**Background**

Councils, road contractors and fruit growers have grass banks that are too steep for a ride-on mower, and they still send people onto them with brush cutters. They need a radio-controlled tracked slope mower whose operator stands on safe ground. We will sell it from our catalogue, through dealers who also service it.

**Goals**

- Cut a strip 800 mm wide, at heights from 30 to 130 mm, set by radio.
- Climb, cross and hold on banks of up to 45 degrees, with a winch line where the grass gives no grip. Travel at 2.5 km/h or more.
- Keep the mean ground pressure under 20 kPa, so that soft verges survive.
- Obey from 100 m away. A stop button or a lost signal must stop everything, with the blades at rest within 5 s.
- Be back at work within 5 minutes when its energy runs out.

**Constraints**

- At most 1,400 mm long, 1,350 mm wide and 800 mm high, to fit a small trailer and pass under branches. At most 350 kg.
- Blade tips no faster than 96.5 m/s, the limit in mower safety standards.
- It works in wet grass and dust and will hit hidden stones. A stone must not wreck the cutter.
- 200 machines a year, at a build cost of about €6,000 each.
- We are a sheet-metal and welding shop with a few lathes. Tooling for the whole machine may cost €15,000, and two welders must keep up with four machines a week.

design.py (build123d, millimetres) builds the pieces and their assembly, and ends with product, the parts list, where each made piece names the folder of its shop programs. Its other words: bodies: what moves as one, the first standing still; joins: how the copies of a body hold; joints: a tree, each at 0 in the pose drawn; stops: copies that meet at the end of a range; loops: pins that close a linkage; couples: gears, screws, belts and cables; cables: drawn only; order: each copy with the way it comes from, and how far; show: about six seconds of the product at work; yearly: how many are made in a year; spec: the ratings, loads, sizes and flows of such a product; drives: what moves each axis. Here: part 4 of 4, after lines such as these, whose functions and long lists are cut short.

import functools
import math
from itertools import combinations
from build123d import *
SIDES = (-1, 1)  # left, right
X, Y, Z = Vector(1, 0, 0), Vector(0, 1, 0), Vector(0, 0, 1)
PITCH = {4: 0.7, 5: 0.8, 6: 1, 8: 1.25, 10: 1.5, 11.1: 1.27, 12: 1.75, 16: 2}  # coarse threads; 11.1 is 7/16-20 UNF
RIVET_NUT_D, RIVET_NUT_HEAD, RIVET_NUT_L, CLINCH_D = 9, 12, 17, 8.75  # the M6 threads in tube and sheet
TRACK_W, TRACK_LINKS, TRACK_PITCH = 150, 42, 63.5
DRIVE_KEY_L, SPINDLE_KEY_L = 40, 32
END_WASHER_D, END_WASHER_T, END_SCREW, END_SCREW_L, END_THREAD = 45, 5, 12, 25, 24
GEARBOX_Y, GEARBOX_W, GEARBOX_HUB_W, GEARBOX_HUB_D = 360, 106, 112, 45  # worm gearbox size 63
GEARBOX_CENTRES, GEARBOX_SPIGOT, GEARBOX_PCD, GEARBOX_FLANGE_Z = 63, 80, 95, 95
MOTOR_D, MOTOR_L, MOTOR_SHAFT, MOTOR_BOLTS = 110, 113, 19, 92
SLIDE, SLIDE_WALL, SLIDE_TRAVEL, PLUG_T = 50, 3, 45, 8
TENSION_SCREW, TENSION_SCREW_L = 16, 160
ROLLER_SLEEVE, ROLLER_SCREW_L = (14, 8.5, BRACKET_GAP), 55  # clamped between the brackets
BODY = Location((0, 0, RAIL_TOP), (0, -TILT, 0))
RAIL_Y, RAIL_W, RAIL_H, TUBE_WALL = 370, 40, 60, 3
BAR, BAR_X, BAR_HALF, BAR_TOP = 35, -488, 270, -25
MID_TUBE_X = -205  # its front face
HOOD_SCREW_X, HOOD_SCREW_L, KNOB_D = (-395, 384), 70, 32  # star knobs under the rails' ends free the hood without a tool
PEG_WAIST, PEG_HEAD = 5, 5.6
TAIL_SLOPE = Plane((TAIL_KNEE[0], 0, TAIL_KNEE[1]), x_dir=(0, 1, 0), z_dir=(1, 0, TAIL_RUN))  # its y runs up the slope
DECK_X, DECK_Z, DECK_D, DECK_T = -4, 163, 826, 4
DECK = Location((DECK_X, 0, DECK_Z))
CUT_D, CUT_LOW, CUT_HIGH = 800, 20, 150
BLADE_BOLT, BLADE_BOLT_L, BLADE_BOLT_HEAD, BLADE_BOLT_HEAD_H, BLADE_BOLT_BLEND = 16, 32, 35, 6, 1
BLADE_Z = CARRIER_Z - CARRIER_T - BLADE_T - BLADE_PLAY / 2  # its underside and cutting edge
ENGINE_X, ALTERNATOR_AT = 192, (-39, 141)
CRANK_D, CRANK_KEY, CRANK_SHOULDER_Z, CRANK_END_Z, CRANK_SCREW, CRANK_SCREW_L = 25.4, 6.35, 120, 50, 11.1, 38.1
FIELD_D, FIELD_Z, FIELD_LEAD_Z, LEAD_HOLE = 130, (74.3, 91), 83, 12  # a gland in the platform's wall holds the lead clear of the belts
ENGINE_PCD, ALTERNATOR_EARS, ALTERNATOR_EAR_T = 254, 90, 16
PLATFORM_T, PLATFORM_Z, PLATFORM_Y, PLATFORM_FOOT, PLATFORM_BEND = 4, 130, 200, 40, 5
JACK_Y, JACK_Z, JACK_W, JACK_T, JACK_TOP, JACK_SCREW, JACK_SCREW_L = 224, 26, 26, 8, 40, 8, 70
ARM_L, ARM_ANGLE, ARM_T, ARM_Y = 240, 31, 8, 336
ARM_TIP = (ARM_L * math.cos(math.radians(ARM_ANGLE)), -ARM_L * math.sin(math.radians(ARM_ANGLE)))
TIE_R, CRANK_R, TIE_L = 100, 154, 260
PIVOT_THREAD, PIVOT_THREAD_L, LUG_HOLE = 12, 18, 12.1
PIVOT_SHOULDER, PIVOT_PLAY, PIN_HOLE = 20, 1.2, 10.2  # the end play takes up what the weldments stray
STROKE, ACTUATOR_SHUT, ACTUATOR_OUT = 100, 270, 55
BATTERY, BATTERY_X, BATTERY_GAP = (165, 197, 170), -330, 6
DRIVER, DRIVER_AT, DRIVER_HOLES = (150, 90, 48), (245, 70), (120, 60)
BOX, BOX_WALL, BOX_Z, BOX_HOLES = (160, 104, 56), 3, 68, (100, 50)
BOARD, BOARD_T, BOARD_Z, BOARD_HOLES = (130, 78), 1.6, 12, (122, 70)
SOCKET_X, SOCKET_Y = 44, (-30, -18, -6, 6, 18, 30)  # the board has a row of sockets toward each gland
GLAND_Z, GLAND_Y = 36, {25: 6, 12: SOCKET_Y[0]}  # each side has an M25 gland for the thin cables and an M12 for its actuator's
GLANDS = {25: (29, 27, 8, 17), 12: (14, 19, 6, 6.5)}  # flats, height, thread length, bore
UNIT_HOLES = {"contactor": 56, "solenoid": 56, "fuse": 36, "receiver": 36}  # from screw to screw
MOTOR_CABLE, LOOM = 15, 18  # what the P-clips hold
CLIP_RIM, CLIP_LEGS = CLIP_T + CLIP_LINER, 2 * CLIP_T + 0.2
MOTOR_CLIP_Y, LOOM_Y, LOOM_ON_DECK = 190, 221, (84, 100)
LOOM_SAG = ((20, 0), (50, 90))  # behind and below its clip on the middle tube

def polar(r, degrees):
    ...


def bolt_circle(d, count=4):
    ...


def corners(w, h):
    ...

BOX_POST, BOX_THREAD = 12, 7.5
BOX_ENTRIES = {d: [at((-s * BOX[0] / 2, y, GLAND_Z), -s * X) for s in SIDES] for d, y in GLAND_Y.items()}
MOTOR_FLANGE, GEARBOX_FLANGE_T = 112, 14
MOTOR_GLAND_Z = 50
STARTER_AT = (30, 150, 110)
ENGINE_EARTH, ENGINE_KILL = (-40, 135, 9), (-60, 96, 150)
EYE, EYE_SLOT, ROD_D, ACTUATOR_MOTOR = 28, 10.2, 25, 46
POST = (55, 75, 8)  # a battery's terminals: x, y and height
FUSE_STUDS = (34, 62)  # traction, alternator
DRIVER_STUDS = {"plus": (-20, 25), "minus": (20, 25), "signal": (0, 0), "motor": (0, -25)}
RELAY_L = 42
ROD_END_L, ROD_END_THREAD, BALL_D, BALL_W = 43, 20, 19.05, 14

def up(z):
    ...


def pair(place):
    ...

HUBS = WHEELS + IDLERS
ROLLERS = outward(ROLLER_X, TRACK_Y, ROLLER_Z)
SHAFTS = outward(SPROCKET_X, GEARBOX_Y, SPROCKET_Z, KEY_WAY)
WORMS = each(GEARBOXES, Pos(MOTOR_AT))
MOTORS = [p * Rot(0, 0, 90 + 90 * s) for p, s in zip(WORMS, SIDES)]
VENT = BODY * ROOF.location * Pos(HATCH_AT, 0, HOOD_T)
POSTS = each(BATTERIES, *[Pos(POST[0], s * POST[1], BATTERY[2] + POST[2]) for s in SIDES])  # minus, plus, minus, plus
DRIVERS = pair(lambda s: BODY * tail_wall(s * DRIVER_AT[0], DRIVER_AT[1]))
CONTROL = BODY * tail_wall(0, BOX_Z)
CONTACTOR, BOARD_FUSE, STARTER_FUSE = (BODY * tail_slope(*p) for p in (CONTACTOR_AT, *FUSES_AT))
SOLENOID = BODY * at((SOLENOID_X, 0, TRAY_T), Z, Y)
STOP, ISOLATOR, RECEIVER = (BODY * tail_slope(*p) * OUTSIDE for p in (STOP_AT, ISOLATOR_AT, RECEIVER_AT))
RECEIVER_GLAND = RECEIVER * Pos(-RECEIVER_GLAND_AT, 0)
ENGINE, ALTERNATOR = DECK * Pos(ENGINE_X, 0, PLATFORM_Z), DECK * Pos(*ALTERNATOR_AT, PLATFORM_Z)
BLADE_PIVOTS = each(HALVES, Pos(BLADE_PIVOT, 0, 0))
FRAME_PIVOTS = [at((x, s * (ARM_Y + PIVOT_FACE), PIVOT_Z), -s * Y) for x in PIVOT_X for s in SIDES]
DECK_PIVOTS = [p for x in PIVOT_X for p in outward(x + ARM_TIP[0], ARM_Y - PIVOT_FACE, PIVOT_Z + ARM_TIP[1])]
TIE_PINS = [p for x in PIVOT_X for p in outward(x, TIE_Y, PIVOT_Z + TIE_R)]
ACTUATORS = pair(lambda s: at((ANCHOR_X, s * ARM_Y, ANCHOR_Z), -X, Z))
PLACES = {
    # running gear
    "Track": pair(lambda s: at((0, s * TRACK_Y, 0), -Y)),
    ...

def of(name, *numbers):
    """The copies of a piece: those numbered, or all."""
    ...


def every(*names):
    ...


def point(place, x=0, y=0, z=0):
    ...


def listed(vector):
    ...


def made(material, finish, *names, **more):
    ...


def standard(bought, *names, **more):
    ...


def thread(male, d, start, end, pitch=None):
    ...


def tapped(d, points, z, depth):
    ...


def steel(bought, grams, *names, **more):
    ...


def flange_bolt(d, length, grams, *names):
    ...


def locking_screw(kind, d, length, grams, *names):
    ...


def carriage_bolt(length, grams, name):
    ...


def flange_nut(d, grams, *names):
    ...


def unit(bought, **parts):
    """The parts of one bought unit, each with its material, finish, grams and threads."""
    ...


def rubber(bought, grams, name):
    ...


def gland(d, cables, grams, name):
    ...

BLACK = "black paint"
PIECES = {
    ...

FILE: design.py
    **made("alloy steel 42CrMo4", "blackened steel", "Blade bolt", threads=[thread(True, BLADE_BOLT, (0, 0, -6), (0, 0, -BLADE_BOLT_L))]),
    **made("steel C45", "blackened steel", "Drive shaft", "Spindle", "Engine pulley"),
    **made("steel DC01", "zinc steel", "Wheel dish"),
    **made("mild steel S235", "zinc steel", "Wheel hub", "Bearing spacer", "Spindle spacer"),
    **made("mild steel S235", "blackened steel", "Distance bush", "End washer"),
    **made("aluminium 6061-T6", "aluminium", "Gearbox spacer", "Spindle housing"),
    **made("stainless steel 303", "stainless steel", "Roller sleeve"),
    **made("acetal (POM)", "#d9cf9a plastic", "Carrier roller"),
    **made("rubber", "black rubber", "Skirt", "Chute flap"),
    **made("FR4", "green plastic", "Control board"),
    **standard(f"rubber track {TRACK_W} x {TRACK_PITCH} x {TRACK_LINKS}, endless, with steel cores and cords", "Track", material="rubber", finish="black rubber", grams=17000),
    **unit("sealed ball bearing 6004-2RS C3, 20 x 42 x 12", Hub_bearing_inner_ring=("steel", "steel", 23), Hub_bearing_outer_ring=("steel", "blackened steel", 46)),
    **unit("sealed ball bearing 6007-2RS C3, 35 x 62 x 14", Drive_bearing_inner_ring=("steel", "steel", 58), Drive_bearing_outer_ring=("steel", "blackened steel", 100)),
    **unit("sealed ball bearing 6205-2RS C3, 25 x 52 x 15", Spindle_bearing_inner_ring=("steel", "steel", 42), Spindle_bearing_outer_ring=("steel", "blackened steel", 86)),
    **standard("ISO7089 M16", "Idler washer", finish="blackened steel"),
    **standard("ISO7089 M10", "Tie washer"),
    **standard("ISO7040 M16", "Wheel nut"),
    **standard("ISO7040 M16", "Idler nut", finish="blackened steel"),
    **steel("nylon-insert lock nut M16, full height, ISO 7040, class 10", 38, "Blade nut", threads=tapped(BLADE_BOLT, [(0, 0)], 0, 14.8)),
    **standard("ISO7040 M10", "Actuator nut", "Tie nut"),
    **standard("ISO4017 M10x45", "Actuator bolt"),
    **standard("ISO7040 M8", "Roller nut"),
    **standard(f"ISO7380 M8x{ROLLER_SCREW_L}", "Roller screw", finish="zinc steel"),
    **standard("ISO7040 M6", "Skirt nut"),
    **standard("ISO7380 M6x20", "Skirt bolt", finish="zinc steel"),
    **standard(f"ISO4017 M{JACK_SCREW}x{JACK_SCREW_L}", "Jack screw", finish="zinc steel"),
    **standard("ISO4035 M8", "Jack lock nut"),
    **standard(f"ISO4017 M{TENSION_SCREW}x{TENSION_SCREW_L}", "Tension screw", finish="zinc steel"),
    **standard("ISO4035 M16", "Tension lock nut"),
    **standard("ISO4035 M10", "Tie rod lock nut"),
    **standard(f"ROD M10x{TIE_L}", "Tie rod"),
    **standard("TAPPING 2.9x9.5", "Board screw"),
    **standard("TAPPING 3.5x13", "Lid screw"),
    **standard("CLINCH M6", "Clinch nut"),
    **locking_screw("socket cap screw ISO 4762", END_SCREW, END_SCREW_L, 38, "End screw"),
    **locking_screw("socket cap screw", CRANK_SCREW, CRANK_SCREW_L, 41, "Crank screw"),
    **locking_screw("socket cap screw ISO 4762", 8, 45, 21, "Gearbox screw"),
    **locking_screw("socket cap screw ISO 4762", 8, 20, 13, "Motor screw"),
    **locking_screw("socket cap screw ISO 4762", 6, 12, 5, "Deck clip screw"),
    **standard(f"star knob {KNOB_D}, M6 x {HOOD_SCREW_L} stud, DIN 6336", "Hood screw", material="steel", finish="black plastic", grams=26, threads=[thread(True, 6, (0, 0, 0), (0, 0, -HOOD_SCREW_L))]),
    **locking_screw("socket cap screw ISO 4762", 6, 20, 6, "Clip screw"),
    **locking_screw("button head screw ISO 7380", 5, 8, 2, "Panel screw", "Solenoid screw"),
    **flange_bolt(6, 12, 7, "Strap bolt", "Terminal bolt", "Guard bolt", "Hanger bolt", "Rib bolt"),
    **flange_bolt(6, 20, 9, "Fender bolt", "Tail bolt"),
    **flange_bolt(8, 16, 16, "Housing bolt"),
    **carriage_bolt(20, 13, "Platform bolt"),
    **carriage_bolt(35, 18, "Alternator bolt"),
    **flange_bolt(10, 20, 29, "Carrier bolt", "Engine bolt"),
    **flange_bolt(10, 40, 41, "Tie bolt"),
    **steel("blind rivet nut M6, countersunk head, knurled, sheet 1.5-4.5, steel", 4, "Rivet nut", threads=tapped(6, [(0, 0)], 8 - RIVET_NUT_L, -8)),
    **flange_nut(8, 8, "Platform nut", "Alternator nut"),
    **flange_nut(PIVOT_THREAD, 21, "Pivot nut"),
    **steel(f"parallel key DIN6885 A 8 x 7 x {DRIVE_KEY_L}, steel C45", 17, "Drive key"),
    **steel(f"parallel key DIN6885 A 8 x 7 x {SPINDLE_KEY_L}, steel C45", 13, "Spindle key"),
    **steel(f"shoulder screw 16 x {PIVOT_SHOULDER}, M12, ISO 7379, 12.9, zinc flake coated to ISO 10683, with a locking nylon patch", 80, "Pivot screw", threads=[thread(True, PIVOT_THREAD, (0, 0, -3.5), (0, 0, -PIVOT_THREAD_L))]),
    **steel(f"waisted weld pin, head {PEG_HEAD}, waist {PEG_WAIST}, 12 long, steel 4.8, copper plated", 2, "Vent peg"),
    **standard("flanged sintered bush 16 x 22 x 16, flange 28 x 3", "Pivot bush", material="sintered bronze", finish="bronze", grams=24),
    **gland(25, "with a seal for six 4 mm cables and plugs for its spare holes", 60, "Box gland"),
    **gland(12, "cable 3 to 6.5 mm", 12, "Small gland"),
    **standard("brass gland locknut M12 x 1.5", "Gland nut", material="brass", finish="nickel", grams=2, threads=[thread(False, 12, (0, 0, 0), (0, 0, 2.8), 1.5)]),
    **unit(f"P-clip {MOTOR_CABLE} mm, band 15 wide, rubber-lined steel, M6", Motor_clip=("steel", "zinc steel", 11), Motor_clip_liner=("rubber", "black rubber", 2.2)),
    **unit(f"P-clip {LOOM} mm, band 15 wide, rubber-lined steel, M6", Loom_clip=("steel", "zinc steel", 12.4), Loom_clip_liner=("rubber", "black rubber", 2.5)),
    **rubber("rubber grommet for an 8 mm hole, 8 x 5, 1.5 mm panel", 0.4, "Peg grommet"),
    **standard("self-adhesive EPDM foam pad 120 x 40 x 10", "Battery pad", material="foam", finish="black rubber", grams=7),
    **rubber("cogged V-belt BX 31, 17 x 11, inside length 787", 150, "Blade belt"),
    **rubber("cogged V-belt AX 31.5, 13 x 8, inside length 800", 90, "Alternator belt"),
    **unit("V-belt pulley SPB 170, 2 grooves, bore 25 with keyway", Spindle_pulley=("cast iron", "blackened steel", 4300)),
    **unit("electromagnetic PTO clutch-brake 24 V 2 A, 108 N m, spring-applied brake 8 N m, bore 25.4, pulley 2 x B 112",
           Clutch_field=("steel", "zinc steel", 1400), Clutch_rotor=("steel", "blackened steel", 3000)),
    **unit("female rod end M10, right-hand, bore 10, 14 kN", Rod_end=("steel", "zinc steel", 55, *tapped(10, [(0, 0)], -ROD_END_L, ROD_END_THREAD)), Rod_end_ball=("steel", "steel", 17)),
    **unit("worm gearbox size 63, 40:1, hollow output 28, sealed",
           Gearbox=("aluminium", BLACK, 4200, *[thread(False, 8, (x, s * GEARBOX_W / 2, z), (x, s * (GEARBOX_W / 2 - 17), z)) for x, z in bolt_circle(GEARBOX_PCD) for s in SIDES],
                    *tapped(8, [(GEARBOX_CENTRES + x, y) for x, y in corners(MOTOR_BOLTS, MOTOR_BOLTS)], GEARBOX_FLANGE_Z, -GEARBOX_FLANGE_T)),
           Gearbox_output=("steel", "steel", 1900), Gearbox_worm=("steel", "steel", 700)),
    **unit("brushless motor 24 V 1500 W, 74 A, 3000 rpm, 4.8 N m, with Hall sensors and an 8 N m spring brake", Track_motor=("aluminium", BLACK, 4400), Track_motor_rotor=("steel", "steel", 1300)),
    **unit("linear actuator 24 V 5 A, 3000 N, 8 mm/s, stroke 100, self-locking, with limit switches and potentiometer",
           Actuator=("aluminium", "aluminium", 1700), Actuator_rod=("stainless steel", "stainless steel", 400)),
    **unit("petrol engine: four-stroke motor, 452 cc, 16 hp, vertical shaft 25.4, 24 V electric start, with governor, automatic choke, shielded spark-arresting muffler and 3 l tank",
           Engine=("aluminium", "dark grey paint", 26000, *tapped(10, bolt_circle(ENGINE_PCD), 0, 18)),
           Crankshaft=("steel", "steel", 7000, *tapped(CRANK_SCREW, [(0, 0)], CRANK_END_Z - PLATFORM_Z, END_THREAD)),
           Muffler=("steel", "steel", 2100), Fuel_tank=("HDPE", "black plastic", 900)),
    **unit("alternator 28 V 55 A with regulator and A 71 pulley", Alternator=("aluminium", "aluminium", 3300), Alternator_rotor=("steel", "steel", 1900)),
    **unit("sealed lead-acid battery 12 V 40 Ah, M6 terminals", Battery=("ABS", "dark grey plastic", 13000, *tapped(6, [(POST[0], s * POST[1]) for s in SIDES], BATTERY[2] + POST[2], -14))),
    **unit("enclosure IP65, 160 x 104 x 60, with two M25 and two M12 entries, M5 brass inserts, gasket and lid",
           Control_box=("PC", "dark grey plastic", 190, *tapped(5, corners(*BOX_HOLES), 0, BOX_THREAD),
                        *[thread(False, d, entry.position, point(entry, z=-GLANDS[d][2]), 1.5) for d in GLANDS for entry in BOX_ENTRIES[d]]),
           Box_gasket=("rubber", "black rubber", 5), Box_lid=("PC", "dark grey plastic", 60)),
    **unit("battery terminal fuses 175 A and 80 A, 58 V, in a twin holder", Main_fuse=("copper", "red plastic", 130)),
    **unit("bolt-down fuse 80 A 32 V in a sealed holder with M5 brass inserts", Starter_fuse=("PA6", "black plastic", 45, *tapped(5, [(s * UNIT_HOLES["fuse"] / 2, 0) for s in SIDES], 0, 10))),
    **unit("blade fuse 20 A 32 V in a sealed holder with M5 brass inserts", Board_fuse=("PA6", "black plastic", 35, *tapped(5, [(s * UNIT_HOLES["fuse"] / 2, 0) for s in SIDES], 0, 10))),
    **unit("brushless motor driver 24 V, 80 A, 150 A peak, with Hall inputs and a brake output, sealed", Motor_driver=("aluminium", "aluminium", 850, *tapped(5, corners(*DRIVER_HOLES), 0, 10))),
    **unit("DC contactor 250 A, coil 24 V 0.4 A", Contactor=("steel", "black plastic", 380, *tapped(5, [(s * UNIT_HOLES["contactor"] / 2, 0) for s in SIDES], 0, 6))),
    **unit("starter solenoid 150 A, coil 24 V 1.5 A", Starter_solenoid=("steel", "zinc steel", 300, *tapped(5, [(s * UNIT_HOLES["solenoid"] / 2, 0) for s in SIDES], 0, 6))),
    **unit("radio receiver 2.4 GHz, 5 V, serial output, failsafe, 300 m, sealed, with M5 brass inserts", Receiver=("ABS", "black plastic", 35, *tapped(5, [(s * UNIT_HOLES["receiver"] / 2, 0) for s in SIDES], 0, 10))),
    **unit("emergency stop button 22 mm, 40 mm head, twist release, 2 NC", Stop_body=("PA6", "black plastic", 14, thread(True, 22, (0, 0, -0.5), (0, 0, -13), 1.5)),
           Stop_head=("PA6", "red plastic", 14), Stop_contacts=("PA6", "grey plastic", 28), Stop_nut=("PA6", "grey plastic", 4, thread(False, 22, (0, 0, -2), (0, 0, -8), 1.5))),
    **unit("battery isolator switch 24 V 250 A with key, for a 22 mm hole", Isolator=("PA6", "black plastic", 130, thread(True, 22, (0, 0, 0), (0, 0, 14), 1.5)),
           Isolator_key=("PA6", "red plastic", 12), Isolator_nut=("PA6", "black plastic", 4, thread(False, 22, (0, 0, 0), (0, 0, 6), 1.5))),
}

BODIES, JOINTS, COUPLES, LOOPS, STOPS, JOINS = {"frame": []}, [], [], [], [], []
ACROSS, DOWNWARD = -Y, -Z  # turning about ACROSS drives forward and lifts the deck; the engine turns clockwise from above


def joint(name, kind, on, place, axis, copies, **more):
    BODIES[name] = copies
    JOINTS.append({"name": name, "type": kind, "on": on, "moves": name, "at": listed(place.position), "axis": listed(axis), **more})


def pin(a, b, place):
    LOOPS.append({"between": [a, b], "at": listed(place.position), "axis": listed(ACROSS)})


def join(how, a, *others):
    JOINS.extend([a, b, how] for b in others)


def lift_angle(rise):
    return round(ARM_ANGLE - math.degrees(math.asin((-ARM_TIP[1] - rise) / ARM_L)), 1)


CUT_NOW = DECK_Z + BLADE_Z
LIFT_RANGE = [lift_angle(CUT_LOW - CUT_NOW), lift_angle(CUT_HIGH - CUT_NOW)]
GEAR_RATIO = 40
TRAY_NUTS, WALL_NUTS = range(5, 9), range(9, 19)  # the clinch nuts after the hood's four
TENSION_TURNS = 360 * SLIDE_TRAVEL / PITCH[TENSION_SCREW]

joint("lift", "hinge", "frame", FRAME_PIVOTS[0], ACROSS, every("Front lift arm", "Lift tube") + of("Pivot bush", 1, 2, 5, 6)
      + [c for name in ("Rod end ball", "Tie washer", "Tie bolt", "Tie nut") for c in of(name, 1, 2)], range=LIFT_RANGE, holds_by=["Actuator-1", "Actuator rod-1"])
joint("deck", "hinge", "lift", DECK_PIVOTS[0], ACROSS, of("Pivot screw", 5, 6, 7, 8) + of("Clinch nut", *WALL_NUTS) + ["Loom clip-2", "Loom clip liner-2", "Small gland-4"] + every(
    "Deck top", "Rim half", "Skirt", "Skirt strip", "Skirt bolt", "Skirt nut", "Deck lug", "Pivot nut", "Spindle housing", "Housing bolt", "Spindle bearing outer ring", "Engine platform",
    "Platform bolt", "Platform nut", "Engine", "Muffler", "Fuel tank", "Engine bolt", "Alternator", "Alternator bolt", "Belt guard", "Guard bolt", "Deck clip screw",
    "Deck cheek", "Mouth rim", "Chute lip", "Chute bar", "Chute flap", "Flap strip", "Jack post", "Jack pad", "Jack screw", "Jack lock nut", "Tail pipe", "Pipe hanger", "Hanger bolt",
    "Clutch field", "Clutch stay", "Alternator nut", "Blade belt", "Alternator belt"))
joint("crankshaft", "hinge", "deck", ENGINE, DOWNWARD, every("Crankshaft", "Engine pulley", "Clutch rotor", "Crank screw") + ["End washer-6"])
joint("cutter", "hinge", "deck", DECK, DOWNWARD, ["End washer-5", "End screw-5"] + every(
    "Spindle", "Spindle bearing inner ring", "Spindle spacer", "Spindle key", "Spindle pulley", "Blade carrier", "Carrier bolt", "Blade bolt", "Blade nut"))
joint("alternator", "hinge", "deck", ALTERNATOR, DOWNWARD, of("Alternator rotor"))
joint("stop button", "slide", "frame", STOP, point(STOP, z=-1) - STOP.position, of("Stop head"), range=[0, 5], holds_by=["Stop head-1", "Stop body-1"])  # it latches, and a twist lets it go
joint("isolator", "hinge", "frame", ISOLATOR, point(ISOLATOR, z=1) - ISOLATOR.position, of("Isolator key"), range=[0, 90], holds_by=["Isolator key-1", "Isolator-1"])  # at 90 it is off and the key pulls out
COUPLES += [{"follows": "cutter", "drive": "crankshaft", "between": ["Spindle pulley-1", "Clutch rotor-1"], "belt": "Blade belt-1"},
            {"follows": "alternator", "drive": "crankshaft", "between": ["Alternator rotor-1", "Engine pulley-1"], "belt": "Alternator belt-1"}]

for n, side in enumerate(("left", "right"), 1):
    i, track = n - 1, f"Track-{n}"
    joint(f"blade {n}", "hinge", "cutter", BLADE_PIVOTS[i], DOWNWARD, of("Blade", n), slack=True)
    joint(f"{side} sprocket", "hinge", "frame", SHAFTS[i], ACROSS, [c for name in ("Sprocket", "Drive shaft", "Drive bearing inner ring", "Gearbox output") for c in of(name, n)]
          + of("Drive key", 3 * n - 2, 3 * n - 1, 3 * n) + [c for name in ("End washer", "End screw") for c in of(name, 2 * n - 1, 2 * n)])
    join("press", f"Drive shaft-{n}", f"Drive bearing inner ring-{n}")
    join("press", f"Gearbox spacer-{n}", f"Drive bearing outer ring-{n}")
    joint(f"{side} rotor", "hinge", "frame", WORMS[i], Z, of("Gearbox worm", n) + of("Track motor rotor", n))
    COUPLES.append({"follows": f"{side} rotor", "drive": f"{side} sprocket", "ratio": GEAR_RATIO, "between": [f"Gearbox worm-{n}", f"Gearbox output-{n}"], "unit": True})
    joint(f"{side} tension screw", "screw", "frame", PLACES["Tension screw"][i], X, of("Tension screw", n), pitch=PITCH[TENSION_SCREW],
          range=[0, TENSION_TURNS], holds_by=[f"Tension screw-{n}", f"Tension lock nut-{n}"])  # it can go 13 mm further in as the track wears, and be screwed right out
    joint(f"{side} slide", "slide", "frame", PLACES["Slide tube"][i], X, [c for name in ("Fork back", "Slide tube", "Slide plug", "Idler washer", "Idler nut") for c in of(name, n)]
          + of("Fork cheek", 2 * n - 1, 2 * n) + of("Axle", 8 + n) + of("Bearing spacer", 8 + n) + [c for name in ("Distance bush", "Hub bearing inner ring") for c in of(name, 15 + 2 * n, 16 + 2 * n)], range=[0, SLIDE_TRAVEL],
          after={f"{side} tension screw": TENSION_TURNS}, holds_by=[f"Slide plug-{n}", f"Tension screw-{n}"])
    STOPS += [{"joint": f"{side} slide", "at": 0, "between": [f"Idler-{n}", track]}, {"joint": f"{side} slide", "at": SLIDE_TRAVEL, "between": [f"Slide plug-{n}", f"End plate-{n}"]}]
    joint(f"{side} roller", "hinge", "frame", ROLLERS[i], ACROSS, of("Carrier roller", n))
    wheels = [(f"{side} wheel {k - 4 * i}", "frame", of("Wheel hub", k) + of("Wheel dish", 2 * k - 1, 2 * k), k) for k in range(4 * i + 1, 4 * i + 5)]
    wheels.append((f"{side} idler", f"{side} slide", of("Idler", n), 8 + n))
    for name, on, wheel, k in wheels:
        rings = of("Hub bearing outer ring", 2 * k - 1, 2 * k)
        joint(name, "hinge", on, HUBS[k - 1], ACROSS, wheel + rings)
        join("weld", *wheel)
        join("press", wheel[0], *rings)
    for name, rim in [(name, wheel[-n:][0]) for name, _, wheel, _ in wheels] + [(f"{side} roller", f"Carrier roller-{n}")]:
        COUPLES.append({"follows": name, "drive": f"{side} sprocket", "between": [rim, f"Sprocket-{n}"], "belt": track})
    joint(f"{side} rear arm", "hinge", "frame", FRAME_PIVOTS[2 + i], ACROSS, of("Rear lift arm", n) + of("Pivot bush", 2 + n, 6 + n)
          + [c for name in ("Rod end ball", "Tie washer", "Tie bolt", "Tie nut") for c in of(name, 2 + n)])
    joint(f"{side} tie rod", "hinge", "lift", TIE_PINS[i], ACROSS, of("Tie rod", n) + of("Rod end", n, 2 + n) + of("Tie rod lock nut", n, 2 + n))
    joint(f"{side} actuator", "hinge", "frame", ACTUATORS[i], ACROSS, of("Actuator", n) + of("Actuator bolt", 2 + n) + of("Actuator nut", 2 + n))
    joint(f"{side} push rod", "slide", f"{side} actuator", ACTUATORS[i], -X, of("Actuator rod", n) + of("Actuator bolt", n) + of("Actuator nut", n), range=[-ACTUATOR_OUT, STROKE - ACTUATOR_OUT])
    pin(f"{side} rear arm", "deck", DECK_PIVOTS[2 + i])
    pin(f"{side} tie rod", f"{side} rear arm", TIE_PINS[2 + i])
    pin(f"{side} push rod", f"{side} rear arm", ACTUATORS[i] * up(ACTUATOR_SHUT + ACTUATOR_OUT))

    rail, beam, plate, upright = (f"{name}-{n}" for name in ("Rail", "Side beam", "Drive plate", "Front upright"))
    two, four = (2 * n - 1, 2 * n), range(4 * n - 3, 4 * n + 1)
    join("weld", rail, "Rear tube-1", "Middle tube-1", f"Corner brace-{n}", *of("Rail cap", n, 2 + n), *of("Pivot boss", n, 2 + n), *of("Leg", *two), *of("Outrigger", *four))
    join("crimp", rail, *of("Rivet nut", *four))  # a rivet nut is upset behind the wall
    join("weld", beam, plate, upright, *of("Gusset", *two), *[f"{name}-{n}" for name in ("End plate", "Tensioner housing", "Tension block")])
    join("weld", plate, f"Leg-{2 * n}", *of("Gusset", *two))
    join("weld", upright, f"Leg-{2 * n - 1}", f"End plate-{n}")
    join("weld", f"End plate-{n}", f"Tensioner housing-{n}")
    join("weld", f"Tension block-{n}", *of("Roller bracket", *two))
    join("weld", f"Slide tube-{n}", f"Fork back-{n}", f"Slide plug-{n}")
    join("weld", f"Fork back-{n}", *of("Fork cheek", *two))
    join("weld", "Front bar-1", f"Corner brace-{n}")
    join("weld", "Rear tube-1", f"Actuator anchor-{n}")
    join("weld", "Lift tube-1", f"Front lift arm-{n}")
    join("weld", "Deck top-1", f"Rim half-{n}", f"Jack post-{n}", *of("Deck lug", n, 2 + n), *of("Deck cheek", n, 2 + n))
    join("weld", f"Deck cheek-{n}", f"Rim half-{n}", "Mouth rim-1")
    join("weld", f"Deck cheek-{2 + n}", f"Rim half-{n}", "Chute lip-1", "Chute bar-1")
    join("weld", "Hood top-1", f"{side.title()} hood side-1")
    join("press", f"{side.title()} hood side-1", *of("Clinch nut", *two))
    join("glue", f"Battery strap-{n}", f"Battery pad-{n}")
    join("press", f"Front lift arm-{n}", *of("Pivot bush", n, 4 + n))
    join("press", f"Rear lift arm-{n}", *of("Pivot bush", 2 + n, 6 + n))

join("weld", "Battery tray-1", "Front bar-1", "Middle tube-1")
join("weld", "Front bar-1", "Winch eye-1")
join("weld", "Cable channel-1", "Middle tube-1", "Rear tube-1")
join("weld", "Deck top-1", "Mouth rim-1", "Chute lip-1")
join("weld", "Engine platform-1", "Clutch stay-1", *of("Jack pad"))
join("weld", "Tail pipe-1", "Pipe hanger-1")
join("weld", "Tail panel-1", *of("Tail rib"))  # stitch welds on each rib's outer side
join("weld", "Vent panel-1", *of("Vent peg"))
join("press", "Spindle housing-1", *of("Spindle bearing outer ring"))
join("press", "Battery tray-1", *of("Clinch nut", *TRAY_NUTS))
join("press", "Engine platform-1", *of("Clinch nut", *WALL_NUTS))
join("crimp", "Rear tube-1", *of("Rivet nut", *range(9, 15)))
join("crimp", "Middle tube-1", "Rivet nut-15")
for peg, grommet in zip(of("Vent peg"), of("Peg grommet")):
    join("snap", peg, grommet)  # it pulls out by hand, to refuel


def put(copies, way, travel):
    return [{"put": [copies] if isinstance(copies, str) else copies, "from": listed(Vector(way).normalized()), "travel": travel}]


def fit(name, travel, *numbers, way=Z, along_with=()):
    """A step for each copy, which comes in along an axis of its own."""
    steps = []
    for n in numbers or range(1, len(PLACES[name]) + 1):
        place = PLACES[name][n - 1]
        steps += put([f"{piece}-{n}" for piece in (name, *along_with)], point(place, *way) - place.position, travel)
    return steps


def group(name, first, *steps):
    """Built aside on its first copies."""
    return [{"group": name, "steps": [{"put": [first] if isinstance(first, str) else first}, *sum(steps, [])]}]


def wound(*names):
    return [{"put": [copy], "in_place": "wound"} for copy in every(*names)]  # tracks and belts are endless: they are worked over their slackened wheels


def hub(n, wheel, *welded):
    """A wheel with its spacer and bearings pressed in, and a distance bush pushed through each."""
    def bearing(k):
        return fit("Hub bearing outer ring", 40, k, along_with=["Hub bearing inner ring"]) + fit("Distance bush", 30, k)

    return group(f"hub {n}", wheel, *welded, bearing(2 * n - 1), fit("Bearing spacer", 80, n), bearing(2 * n))


def side_frame(n):
    out, two = SIDES[n - 1] * Y, (2 * n - 1, 2 * n)
    return group(f"side frame {n}", f"Side beam-{n}", put(of("Drive plate", n) + of("Front upright", n), -out, 30), put(of("Gusset", *two) + of("End plate", n), Z, 160),
                 put(of("Tensioner housing", n) + of("Tension block", n), Z, 130), put(of("Roller bracket", *two), Z, 20)) + put(f"@side frame {n}", out, 80)


def running_gear(n):
    out, two, wheels = SIDES[n - 1] * Y, (2 * n - 1, 2 * n), range(4 * n - 3, 4 * n + 1)
    steps = []
    for k in wheels:
        steps += hub(k, f"Wheel hub-{k}", fit("Wheel dish", 15, 2 * k - 1, 2 * k)) + put(f"@hub {k}", -Z, 110)
    return (steps + fit("Axle", 150, *wheels, way=-Z) + fit("Wheel nut", 30, *wheels)
            + hub(8 + n, f"Idler-{n}")
            + group(f"tensioner {n}", f"Fork back-{n}", put(f"Fork cheek-{two[0]}", -Y, 20), put(f"Fork cheek-{two[1]}", Y, 20), fit("Slide tube", 20, n), fit("Slide plug", 20, n), put(f"@hub {8 + n}", -X, 120), fit("Axle", 150, 8 + n, way=-Z),
                    fit("Idler washer", 30, n), fit("Idler nut", 30, n)) + put(f"@tensioner {n}", -X, 330)
            + fit("Tension lock nut", 20, n) + fit("Tension screw", 165, n)
            + group(f"roller {n}", f"Carrier roller-{n}", fit("Roller sleeve", 40, n)) + put(f"@roller {n}", Z, 60) + fit("Roller screw", 60, n) + fit("Roller nut", 20, n)
            + group(f"gearmotor {n}", [f"{name}-{n}" for name in ("Gearbox", "Gearbox output", "Gearbox worm")], fit("Gearbox spacer", 20, n),
                    fit("Track motor", 60, n, along_with=["Track motor rotor"]), fit("Motor screw", 120, *wheels))
            + [{"put": [f"@gearmotor {n}"], "path": [listed(-out * 42), [260, 0, 0]]}] + fit("Gearbox screw", 60, *wheels)
            + group(f"shaft {n}", f"Drive shaft-{n}", fit("Drive bearing inner ring", 180, n, way=-Z, along_with=["Drive bearing outer ring"]),
                    fit("Drive key", 15, 3 * n - 2, 3 * n - 1, 3 * n)) + put(f"@shaft {n}", out, 220)
            + fit("Sprocket", 90, n) + fit("End washer", 20, *two) + fit("End screw", 40, *two))


BODY_UP = point(BODY, z=1) - BODY.position
ORDER = [
    {"put": ["Rear tube-1"]}, *put("Rail-1", -Y, 30), *put("Middle tube-1", Y, 30), *put("Rail-2", Y, 30), *put(of("Corner brace"), -BODY_UP, 50), *put("Front bar-1", -X, 50), *put("Winch eye-1", -X, 20),
    *fit("Rail cap", 20), *fit("Pivot boss", 60), *put(of("Leg"), -BODY_UP, 30), *put(of("Actuator anchor"), BODY_UP, 70), *put(every("Battery tray", "Cable channel"), BODY_UP, 70),
    *fit("Outrigger", 20, way=X), *side_frame(1), *side_frame(2),  # the frame is welded up, and is coated now
    *fit("Rivet nut", 25), *fit("Clinch nut", 10, *TRAY_NUTS), *fit("Starter solenoid", 20), *fit("Solenoid screw", 60),
    *running_gear(1), *running_gear(2), *wound("Track"),
    *group("front arms", "Lift tube-1", put("Front lift arm-1", -Y, 20), put("Front lift arm-2", Y, 20), fit("Pivot bush", 20, 1, 2, 5, 6)), *put("@front arms", -Z, 170),
    *[step for n in (1, 2) for step in group(f"rear arm {n}", f"Rear lift arm-{n}", fit("Pivot bush", 20, 2 + n, 6 + n)) + put(f"@rear arm {n}", -SIDES[n - 1] * Y, 20)],
    *fit("Pivot screw", 40, 1, 2, 3, 4),
    *group("spindle unit", "Spindle housing-1", fit("Spindle spacer", 80), fit("Spindle bearing outer ring", 30, along_with=["Spindle bearing inner ring"])),
    *group("exhaust", "Tail pipe-1", fit("Pipe hanger", 20)),
    *group("engine unit", "Engine platform-1", fit("Jack pad", 20), fit("Clutch stay", 20, way=-Z), fit("Clinch nut", 10, *WALL_NUTS), fit("Small gland", 15, 4),
           fit("Loom clip", 20, 2, along_with=["Loom clip liner"]), fit("Deck clip screw", 20), fit("Alternator", 60, along_with=["Alternator rotor"]), fit("Alternator bolt", 45),
           fit("Engine", 100, along_with=["Crankshaft", "Muffler", "Fuel tank"]), fit("Engine bolt", 30), fit("Engine pulley", 80, way=-Z), wound("Alternator belt"), fit("Alternator nut", 20),
           fit("Clutch rotor", 60, way=-Z, along_with=["Clutch field"]), fit("End washer", 20, 6), fit("Crank screw", 50), put("@exhaust", -Y, 60), fit("Hanger bolt", 20)),
    *group("deck", "Deck top-1", *[fit(name, 20, way=-Z) for name in ("Rim half", "Deck cheek", "Mouth rim", "Chute lip", "Chute bar")], put(every("Deck lug", "Jack post"), Z, 20),
           put("@spindle unit", Z, 60), fit("Housing bolt", 30), fit("Spindle", 130, way=-Z),
           fit("Spindle key", 15), fit("Spindle pulley", 60), fit("End washer", 20, 5), fit("End screw", 40, 5), put("@engine unit", Z, 110), fit("Platform bolt", 30),
           wound("Blade belt"), fit("Jack lock nut", 20), fit("Jack screw", 75), fit("Platform nut", 20), fit("Belt guard", 45, way=X), fit("Guard bolt", 20),
           *[fit(name, 30, way=X) for name in ("Skirt", "Skirt strip", "Chute flap", "Flap strip")], fit("Skirt bolt", 30), fit("Skirt nut", 20)),
    *put("@deck", -Z, 560), *fit("Pivot screw", 40, 5, 6, 7, 8), *fit("Pivot nut", 20),
    *[step for n in (1, 2) for step in group(f"tie rod {n}", f"Tie rod-{n}", fit("Tie rod lock nut", 30, n, 2 + n, way=-Z), fit("Rod end", 30, n, 2 + n, along_with=["Rod end ball"]))],
    *fit("Tie bolt", 50), *fit("Tie washer", 40, way=-Z), *put("@tie rod 1", Y, 40), *put("@tie rod 2", -Y, 40), *fit("Tie nut", 25),
    *fit("Actuator", 40, way=X, along_with=["Actuator rod"]), *fit("Actuator bolt", 45), *fit("Actuator nut", 20),
    *fit("Motor clip", 20, along_with=["Motor clip liner"]), *fit("Loom clip", 20, 1, along_with=["Loom clip liner"]), *fit("Clip screw", 25),
    *fit("Battery", 60), *[step for n in (1, 2) for step in group(f"strap {n}", f"Battery strap-{n}", fit("Battery pad", 20, n, way=-Z)) + put(f"@strap {n}", BODY_UP, 190)],
    *fit("Strap bolt", 20), *fit("Main fuse", 20), *fit("Terminal bolt", 20),
    *group("controller", "Control box-1", fit("Box gland", 20), fit("Small gland", 20, 1, 2), fit("Control board", 60), fit("Board screw", 55), fit("Box gasket", 10), fit("Box lid", 10), fit("Lid screw", 20)),
    *group("tail", "Tail panel-1", fit("Tail rib", 30, way=-TAIL_SLOPE.z_dir), fit("Small gland", 15, 3), fit("Gland nut", 15), fit("Receiver", 20), fit("Panel screw", 15, 19, 20), fit("Motor driver", 20),
           put("@controller", point(CONTROL, z=1) - CONTROL.position, 20), fit("Contactor", 20), fit("Board fuse", 20), fit("Starter fuse", 20), fit("Panel screw", 15, *range(1, 19)),
           fit("Stop body", 25, along_with=["Stop head"]), fit("Stop nut", 25, way=-Z), fit("Stop contacts", 20, way=-Z), fit("Isolator", 40, way=-Z), fit("Isolator nut", 25),
           [{**step, "turn": {"at": listed(ISOLATOR.position), "axis": step["from"], "angle": 90}} for step in fit("Isolator key", 30)]),
    *put("@tail", BODY_UP, 80), *fit("Tail bolt", 25), *fit("Rib bolt", 20),
    *group("cutter", "Blade carrier-1", fit("Blade", 20, way=-Z), fit("Blade bolt", 40), fit("Blade nut", 25)), *put("@cutter", -Z, 60), *fit("Carrier bolt", 30),
    *put("Left fender-1", BODY_UP, 70), *put("Right fender-1", BODY_UP, 70), *fit("Fender bolt", 25),
    *group("left hood side", "Left hood side-1", fit("Clinch nut", 10, 1, 2)), *group("right hood side", "Right hood side-1", fit("Clinch nut", 10, 3, 4)),
    *group("hood", "Hood top-1", put("@left hood side", -Y, 60), put("@right hood side", Y, 60), fit("Peg grommet", 10)), {"put": ["@hood"], "path": [listed(BODY_UP * 135), [-160, 0, 0], [0, 0, 170]]}, *fit("Hood screw", 75),
    *group("vent", "Vent panel-1", fit("Vent peg", 10)), *put("@vent", point(VENT, z=1) - VENT.position, 30),
]


def cable(d, colour, *runs):
    """A cable in runs, each a body and the corners that it is laid along; between two runs it hangs free."""
    through = []
    for body, *route in runs:
        ways = [(b - a).normalized() for a, b in zip(route, route[1:])]
        points = [(route[0], ways[0])]
        for corner, a, b in zip(route[1:], ways, ways[1:]):
            back = 3.3 * d * math.tan(math.radians(a.get_angle(b) / 2))
            points += [(corner - a * back, a), (corner + b * back, b)] * (back > 0.1)
        through += [[body, listed(p), listed(way)] for p, way in points + [(route[-1], ways[-1])]]
    return {"d": d, "finish": f"{colour} rubber", "through": through}


def laid(*corners):
    """A run on the frame; three numbers are a point in the main frame's sizes."""
    return "frame", *(p if isinstance(p, Vector) else point(BODY, *p) for p in corners)


def on_deck(*corners):
    return "deck", *(p if isinstance(p, Vector) else point(DECK, *p) for p in corners)


def from_board(s, k, turn, pole=0):
    """From the kth socket on one side of the control board, out through its gland as far as the first turn. A socket's second pole may have a wire of its own."""
    across, high = polar(5.5 if k else 0, (0, 150, 210, 90, 330, 30, 270)[k + pole])
    y, z = GLAND_Y[25 if k else 12] + across, GLAND_Z + high
    x, socket_y = -s * (SOCKET_X + 2 * pole), SOCKET_Y[k] - 5 * pole
    return [point(CONTROL, *p) for p in ((x, socket_y, BOARD_Z + BOARD_T), (x, socket_y, z), (-s * 67, y, z), (-s * turn, y, z))]


def stud(driver, name):
    return point(DRIVERS[driver], *DRIVER_STUDS[name], DRIVER[2] + 8)


def loom(k, d, colour, lead, drop, rise, end):
    """The kth cable of the slack loom, from a clip on the frame to one on the deck. The span lies along the lift arms, and sags by what their swing and the belts' take-up ask."""
    y, z = polar(4.7 if d > 4 else 6.9, (90, 210, 330, 30, 150)[k])
    clip = LOOM / 2 + CLIP_RIM
    return cable(d, colour, laid(*lead, (drop, LOOM_Y + y, clip + z), *[(MID_TUBE_X + BAR + back + z, LOOM_Y + y, clip - down + z) for back, down in LOOM_SAG]),
                 on_deck(*[(x, PLATFORM_Y + clip + y, LOOM_ON_DECK[1] + z) for x in (LOOM_ON_DECK[0] - 12, rise)], *end))


BATTERY_MINUS, *BATTERY_LINK = (point(p, z=6) for p in POSTS[:3])
MAIN_FUSE_STUD, CHARGE_FUSE_STUD = (point(POSTS[3], x, 0, 28) for x in FUSE_STUDS)
ISOLATOR_OUT, ISOLATOR_IN = pair(lambda s: point(ISOLATOR, 12 * s, 0, -44))
(BOARD_FUSE_OUT, BOARD_FUSE_IN), (STARTER_FUSE_OUT, STARTER_FUSE_IN) = ([point(p, 14 * s, 0, 30) for s in SIDES] for p in (BOARD_FUSE, STARTER_FUSE))
(CONTACTOR_IN, CONTACTOR_OUT, CONTACTOR_COIL), (SOLENOID_IN, SOLENOID_OUT, SOLENOID_COIL) = (
    [point(p, x, y, RELAY_L + 7) for x, y in ((-12, 6), (12, 6), (0, -14))] for p in (CONTACTOR, SOLENOID))
ALTERNATOR_MINUS, ALTERNATOR_PLUS = pair(lambda s: point(ALTERNATOR, 25, 25 * s, 144))
EARTH_STUD, KILL_STUD = (point(ENGINE * Pos(p), y=12) for p in (ENGINE_EARTH, ENGINE_KILL))
STARTER_STUD = point(ENGINE, STARTER_AT[0], 177, STARTER_AT[2])
CLUTCH_SOCKET = point(DECK, ENGINE_X, FIELD_D / 2 + 12, FIELD_LEAD_Z)
MOTOR_CLIP_Z = -RAIL_H - MOTOR_CABLE / 2 - CLIP_RIM

CABLES = [
    cable(10, "black", laid(*BATTERY_LINK)),
    cable(10, "red", laid(MAIN_FUSE_STUD, (-235, 297, 209), (-235, 297, 8), (388, 297, 8), ISOLATOR_IN)),
    cable(10, "red", laid(ISOLATOR_OUT, CONTACTOR_IN)),
    cable(10, "red", laid(CONTACTOR_OUT, (380, 150, 112), (400, 240, 112), stud(1, "plus"))),
    cable(10, "red", laid(CONTACTOR_OUT, (400, 90, 130), (422, 50, 134), (422, -90, 134), (404, -150, 112), stud(0, "plus"))),  # over the control box, clear of the engine as it lifts
    cable(10, "black", laid(BATTERY_MINUS, (-187, -176, 187), (-187, -176, 9), (-187, 120, 9), (-187, 200, 36), (-187, 269, 36), (-110, 269, 8), (290, 269, 8), (345, 269, 95), stud(1, "minus"))),
    cable(10, "black", laid(stud(1, "minus"), (404, 170, 86), (404, -225, 82), stud(0, "minus"))),
    cable(10, "red", laid(ISOLATOR_OUT, (362, 250, 178), STARTER_FUSE_IN)),
    cable(8, "red", laid(STARTER_FUSE_OUT, (325, 286, 165), (300, 284, 19), (-100, 284, 19), (-160, 284, 66), (-210, 284, 66), (-210, 20, 66), SOLENOID_IN)),
    loom(0, 8, "red", [CHARGE_FUSE_STUD, (-223, LOOM_Y, 209)], -223, 126, [(126, 212, 274), ALTERNATOR_PLUS]),
    loom(1, 8, "red", [SOLENOID_OUT, (-239, 60, 75), (-239, 217, 75)], -239, 222, [(222, 208, 215), STARTER_STUD]),
    loom(2, 8, "black", [BATTERY_MINUS, (-225, -176, 174), (-238, -120, 130), (-238, 225, 130)], -239, 156, [(166, 216, 173), EARTH_STUD]),
    loom(3, 4, "grey", [*from_board(1, 2, 148), (460, 148, 3), (460, 280, 5), (-215, 280, 5)], -215, 109, [(109, 218, 165), KILL_STUD]),
    loom(4, 4, "grey", [*from_board(-1, 3, 160), (467, -160, 8), (446, -140, 8), (446, 200, 11), (461, 230, 11), (461, 277, 11), (-140, 277, 11), (-209, 277, 11), (-209, 240, 28)], -209, 110,
         [(150, 236, FIELD_LEAD_Z), (ENGINE_X, 236, FIELD_LEAD_Z), CLUTCH_SOCKET]),

    cable(8, "black", on_deck(ALTERNATOR_MINUS, (79, 116, 274), (79, 152, 141), EARTH_STUD)),
    *[cable(MOTOR_CABLE, "black", laid(stud(i, "motor"), (368, s * DRIVER_AT[0], 45), (368, s * MOTOR_CLIP_Y, MOTOR_CLIP_Z), (544, s * MOTOR_CLIP_Y, MOTOR_CLIP_Z),
                                       *(point(MOTORS[i], 0, MOTOR_D / 2 + out, MOTOR_GLAND_Z) for out in (34, 18)))) for i, s in enumerate(SIDES)],
    *[cable(6, "grey", laid(*from_board(s, 0, 120), (414, s * 150, 30), (414, s * 322, 30), (345, s * 322, -6), (300, s * 338, -6)),
            (f"{side} actuator", *(point(ACTUATORS[i], -ACTUATOR_MOTOR - out, 0, 40) for out in (37, 34)))) for i, (s, side) in enumerate(zip(SIDES, ("left", "right")))],
    *[cable(4, "grey", laid(*from_board(s, 1, 120), (414, s * 150, 66), (414, s * 220, 68), stud(i, "signal"))) for i, s in enumerate(SIDES)],
    cable(4, "black", laid(*from_board(1, 5, 135, 1), (416, 150, 100), (414, 205, 104), stud(1, "minus"))),
    cable(4, "grey", laid(*from_board(-1, 4, 125), point(RECEIVER_GLAND, z=-30), point(RECEIVER_GLAND, z=35), point(RECEIVER, -42, 0, 26), point(RECEIVER, -30, 0, 8))),
    cable(4, "grey", laid(*from_board(-1, 5, 140), (415, -150, 125), point(STOP, 0, 14, -70), point(STOP, 0, 14, -47))),
    cable(4, "grey", laid(*from_board(1, 3, 160), (467, 160, 3), (467, 286, 5), (-150, 286, 5), (-202, 286, 46), (-202, 40, 46), SOLENOID_COIL)),
    cable(4, "grey", laid(*from_board(1, 4, 122), (442, 125, 122), CONTACTOR_COIL)),
    cable(4, "red", laid(*from_board(1, 5, 148), (439, 152, 126), (428, 324, 128), BOARD_FUSE_OUT)),
    cable(4, "red", laid(BOARD_FUSE_IN, (378, 280, 168), (376, 245, 166), ISOLATOR_OUT)),
]

product = {
    "name": "Radio-controlled tracked slope mower, 800 mm cut",
    "yearly": 200,
    "pieces": PIECES,
    "bodies": BODIES,
    "joins": JOINS,
    "joints": JOINTS,
    "loops": LOOPS,
    "couples": COUPLES,
    "stops": STOPS,
    "drives": [{"joint": "crankshaft", "by": ["Engine-1", "Crankshaft-1"], "rated": 28, "peak": 32, "speed": 19800},
               *[drive for n, side in enumerate(("left", "right"), 1) for drive in (
                   {"joint": f"{side} sprocket", "by": [f"Track motor-{n}", f"Track motor rotor-{n}"], "rated": 146, "peak": 240, "speed": 450, "brake": True},
                   {"joint": "lift", "by": [f"Actuator-{n}", f"Actuator rod-{n}"], "rated": 430, "peak": 430, "speed": 3, "brake": True})]],  # 3000 N and 8 mm/s on a crank; the brake is a self-locking screw
    # 24 V traction rail (148 A, 242 A peak): two 12 V 40 Ah batteries in series; 175 A fuse, 250 A isolator and contactor; 35 mm2 cable all the way to each driver.
    # Charging: the alternator (28 V, 55 A) feeds the batteries through an 80 A fuse of its own, 16 mm2. It is never switched, so it can't lose its load.
    # 24 V starter rail: from the isolator through an 80 A fuse and the solenoid to the starter (60 A for seconds), and back by the engine's earth lead, 16 mm2.
    # 24 V control rail (14 A): from the isolator through a 20 A fuse to the control board, 2.5 mm2; its converter gives 5 V, 0.5 A to the controller and the receiver. The board reads this rail, and cuts the clutch's current when the batteries run low.
    # Track motors (74 A, 121 A peak), their Hall sensors and their brakes: each on its driver, by one 15 mm cable; a 4 mm cable carries speed, direction and enable from the board.
    # Lift actuators (5 A each) and their potentiometers: relays on the board choose the way, a transistor switches the current; analogue inputs; a 6 mm cable each.
    # Contactor, starter solenoid and clutch (2 A) coils: transistor outputs of the board. Ignition: a relay on the board earths it whenever it is off. Receiver: serial input.
    # Stop button: its contacts feed all coils and the lift's transistor, so it cuts the drives and the lift, lets the brakes close and stops the engine.
    # The cutter turns only while the clutch has current; without it the clutch's brake stops it in 4 s. The leads' lugs, plugs and ties are left off
    "cables": CABLES,
    "order": ORDER,
    "show": [{"move": {"lift": LIFT_RANGE[1], "crankshaft": 720}, "seconds": 1.2},
             {"move": {"left sprocket": 360, "right sprocket": 360, "crankshaft": 2160, "lift": LIFT_RANGE[0]}, "seconds": 2.4, "steady": True},
             {"move": {"left sprocket": 180, "right sprocket": 540, "crankshaft": 2880}, "seconds": 1.2, "steady": True},
             {"move": {"left sprocket": 360, "right sprocket": 720, "crankshaft": 3600, "lift": 0}, "seconds": 1.2}],
    "spec": {"size": [1260, 1196, 695], "grams": 300000,
             "volts": 24, "watts": 3550,
             "loads": [{"joint": "left sprocket", "newton_metres": 240}, {"joint": "cutter", "newton_metres": 48},
                       {"on": "Idler-1", "newtons": 3000, "way": listed(X)},  # both runs of the track, reversing on a slope
                       {"on": "Winch eye-1", "newtons": 2100, "way": listed(-X)}]},  # winched up 45 degrees
}
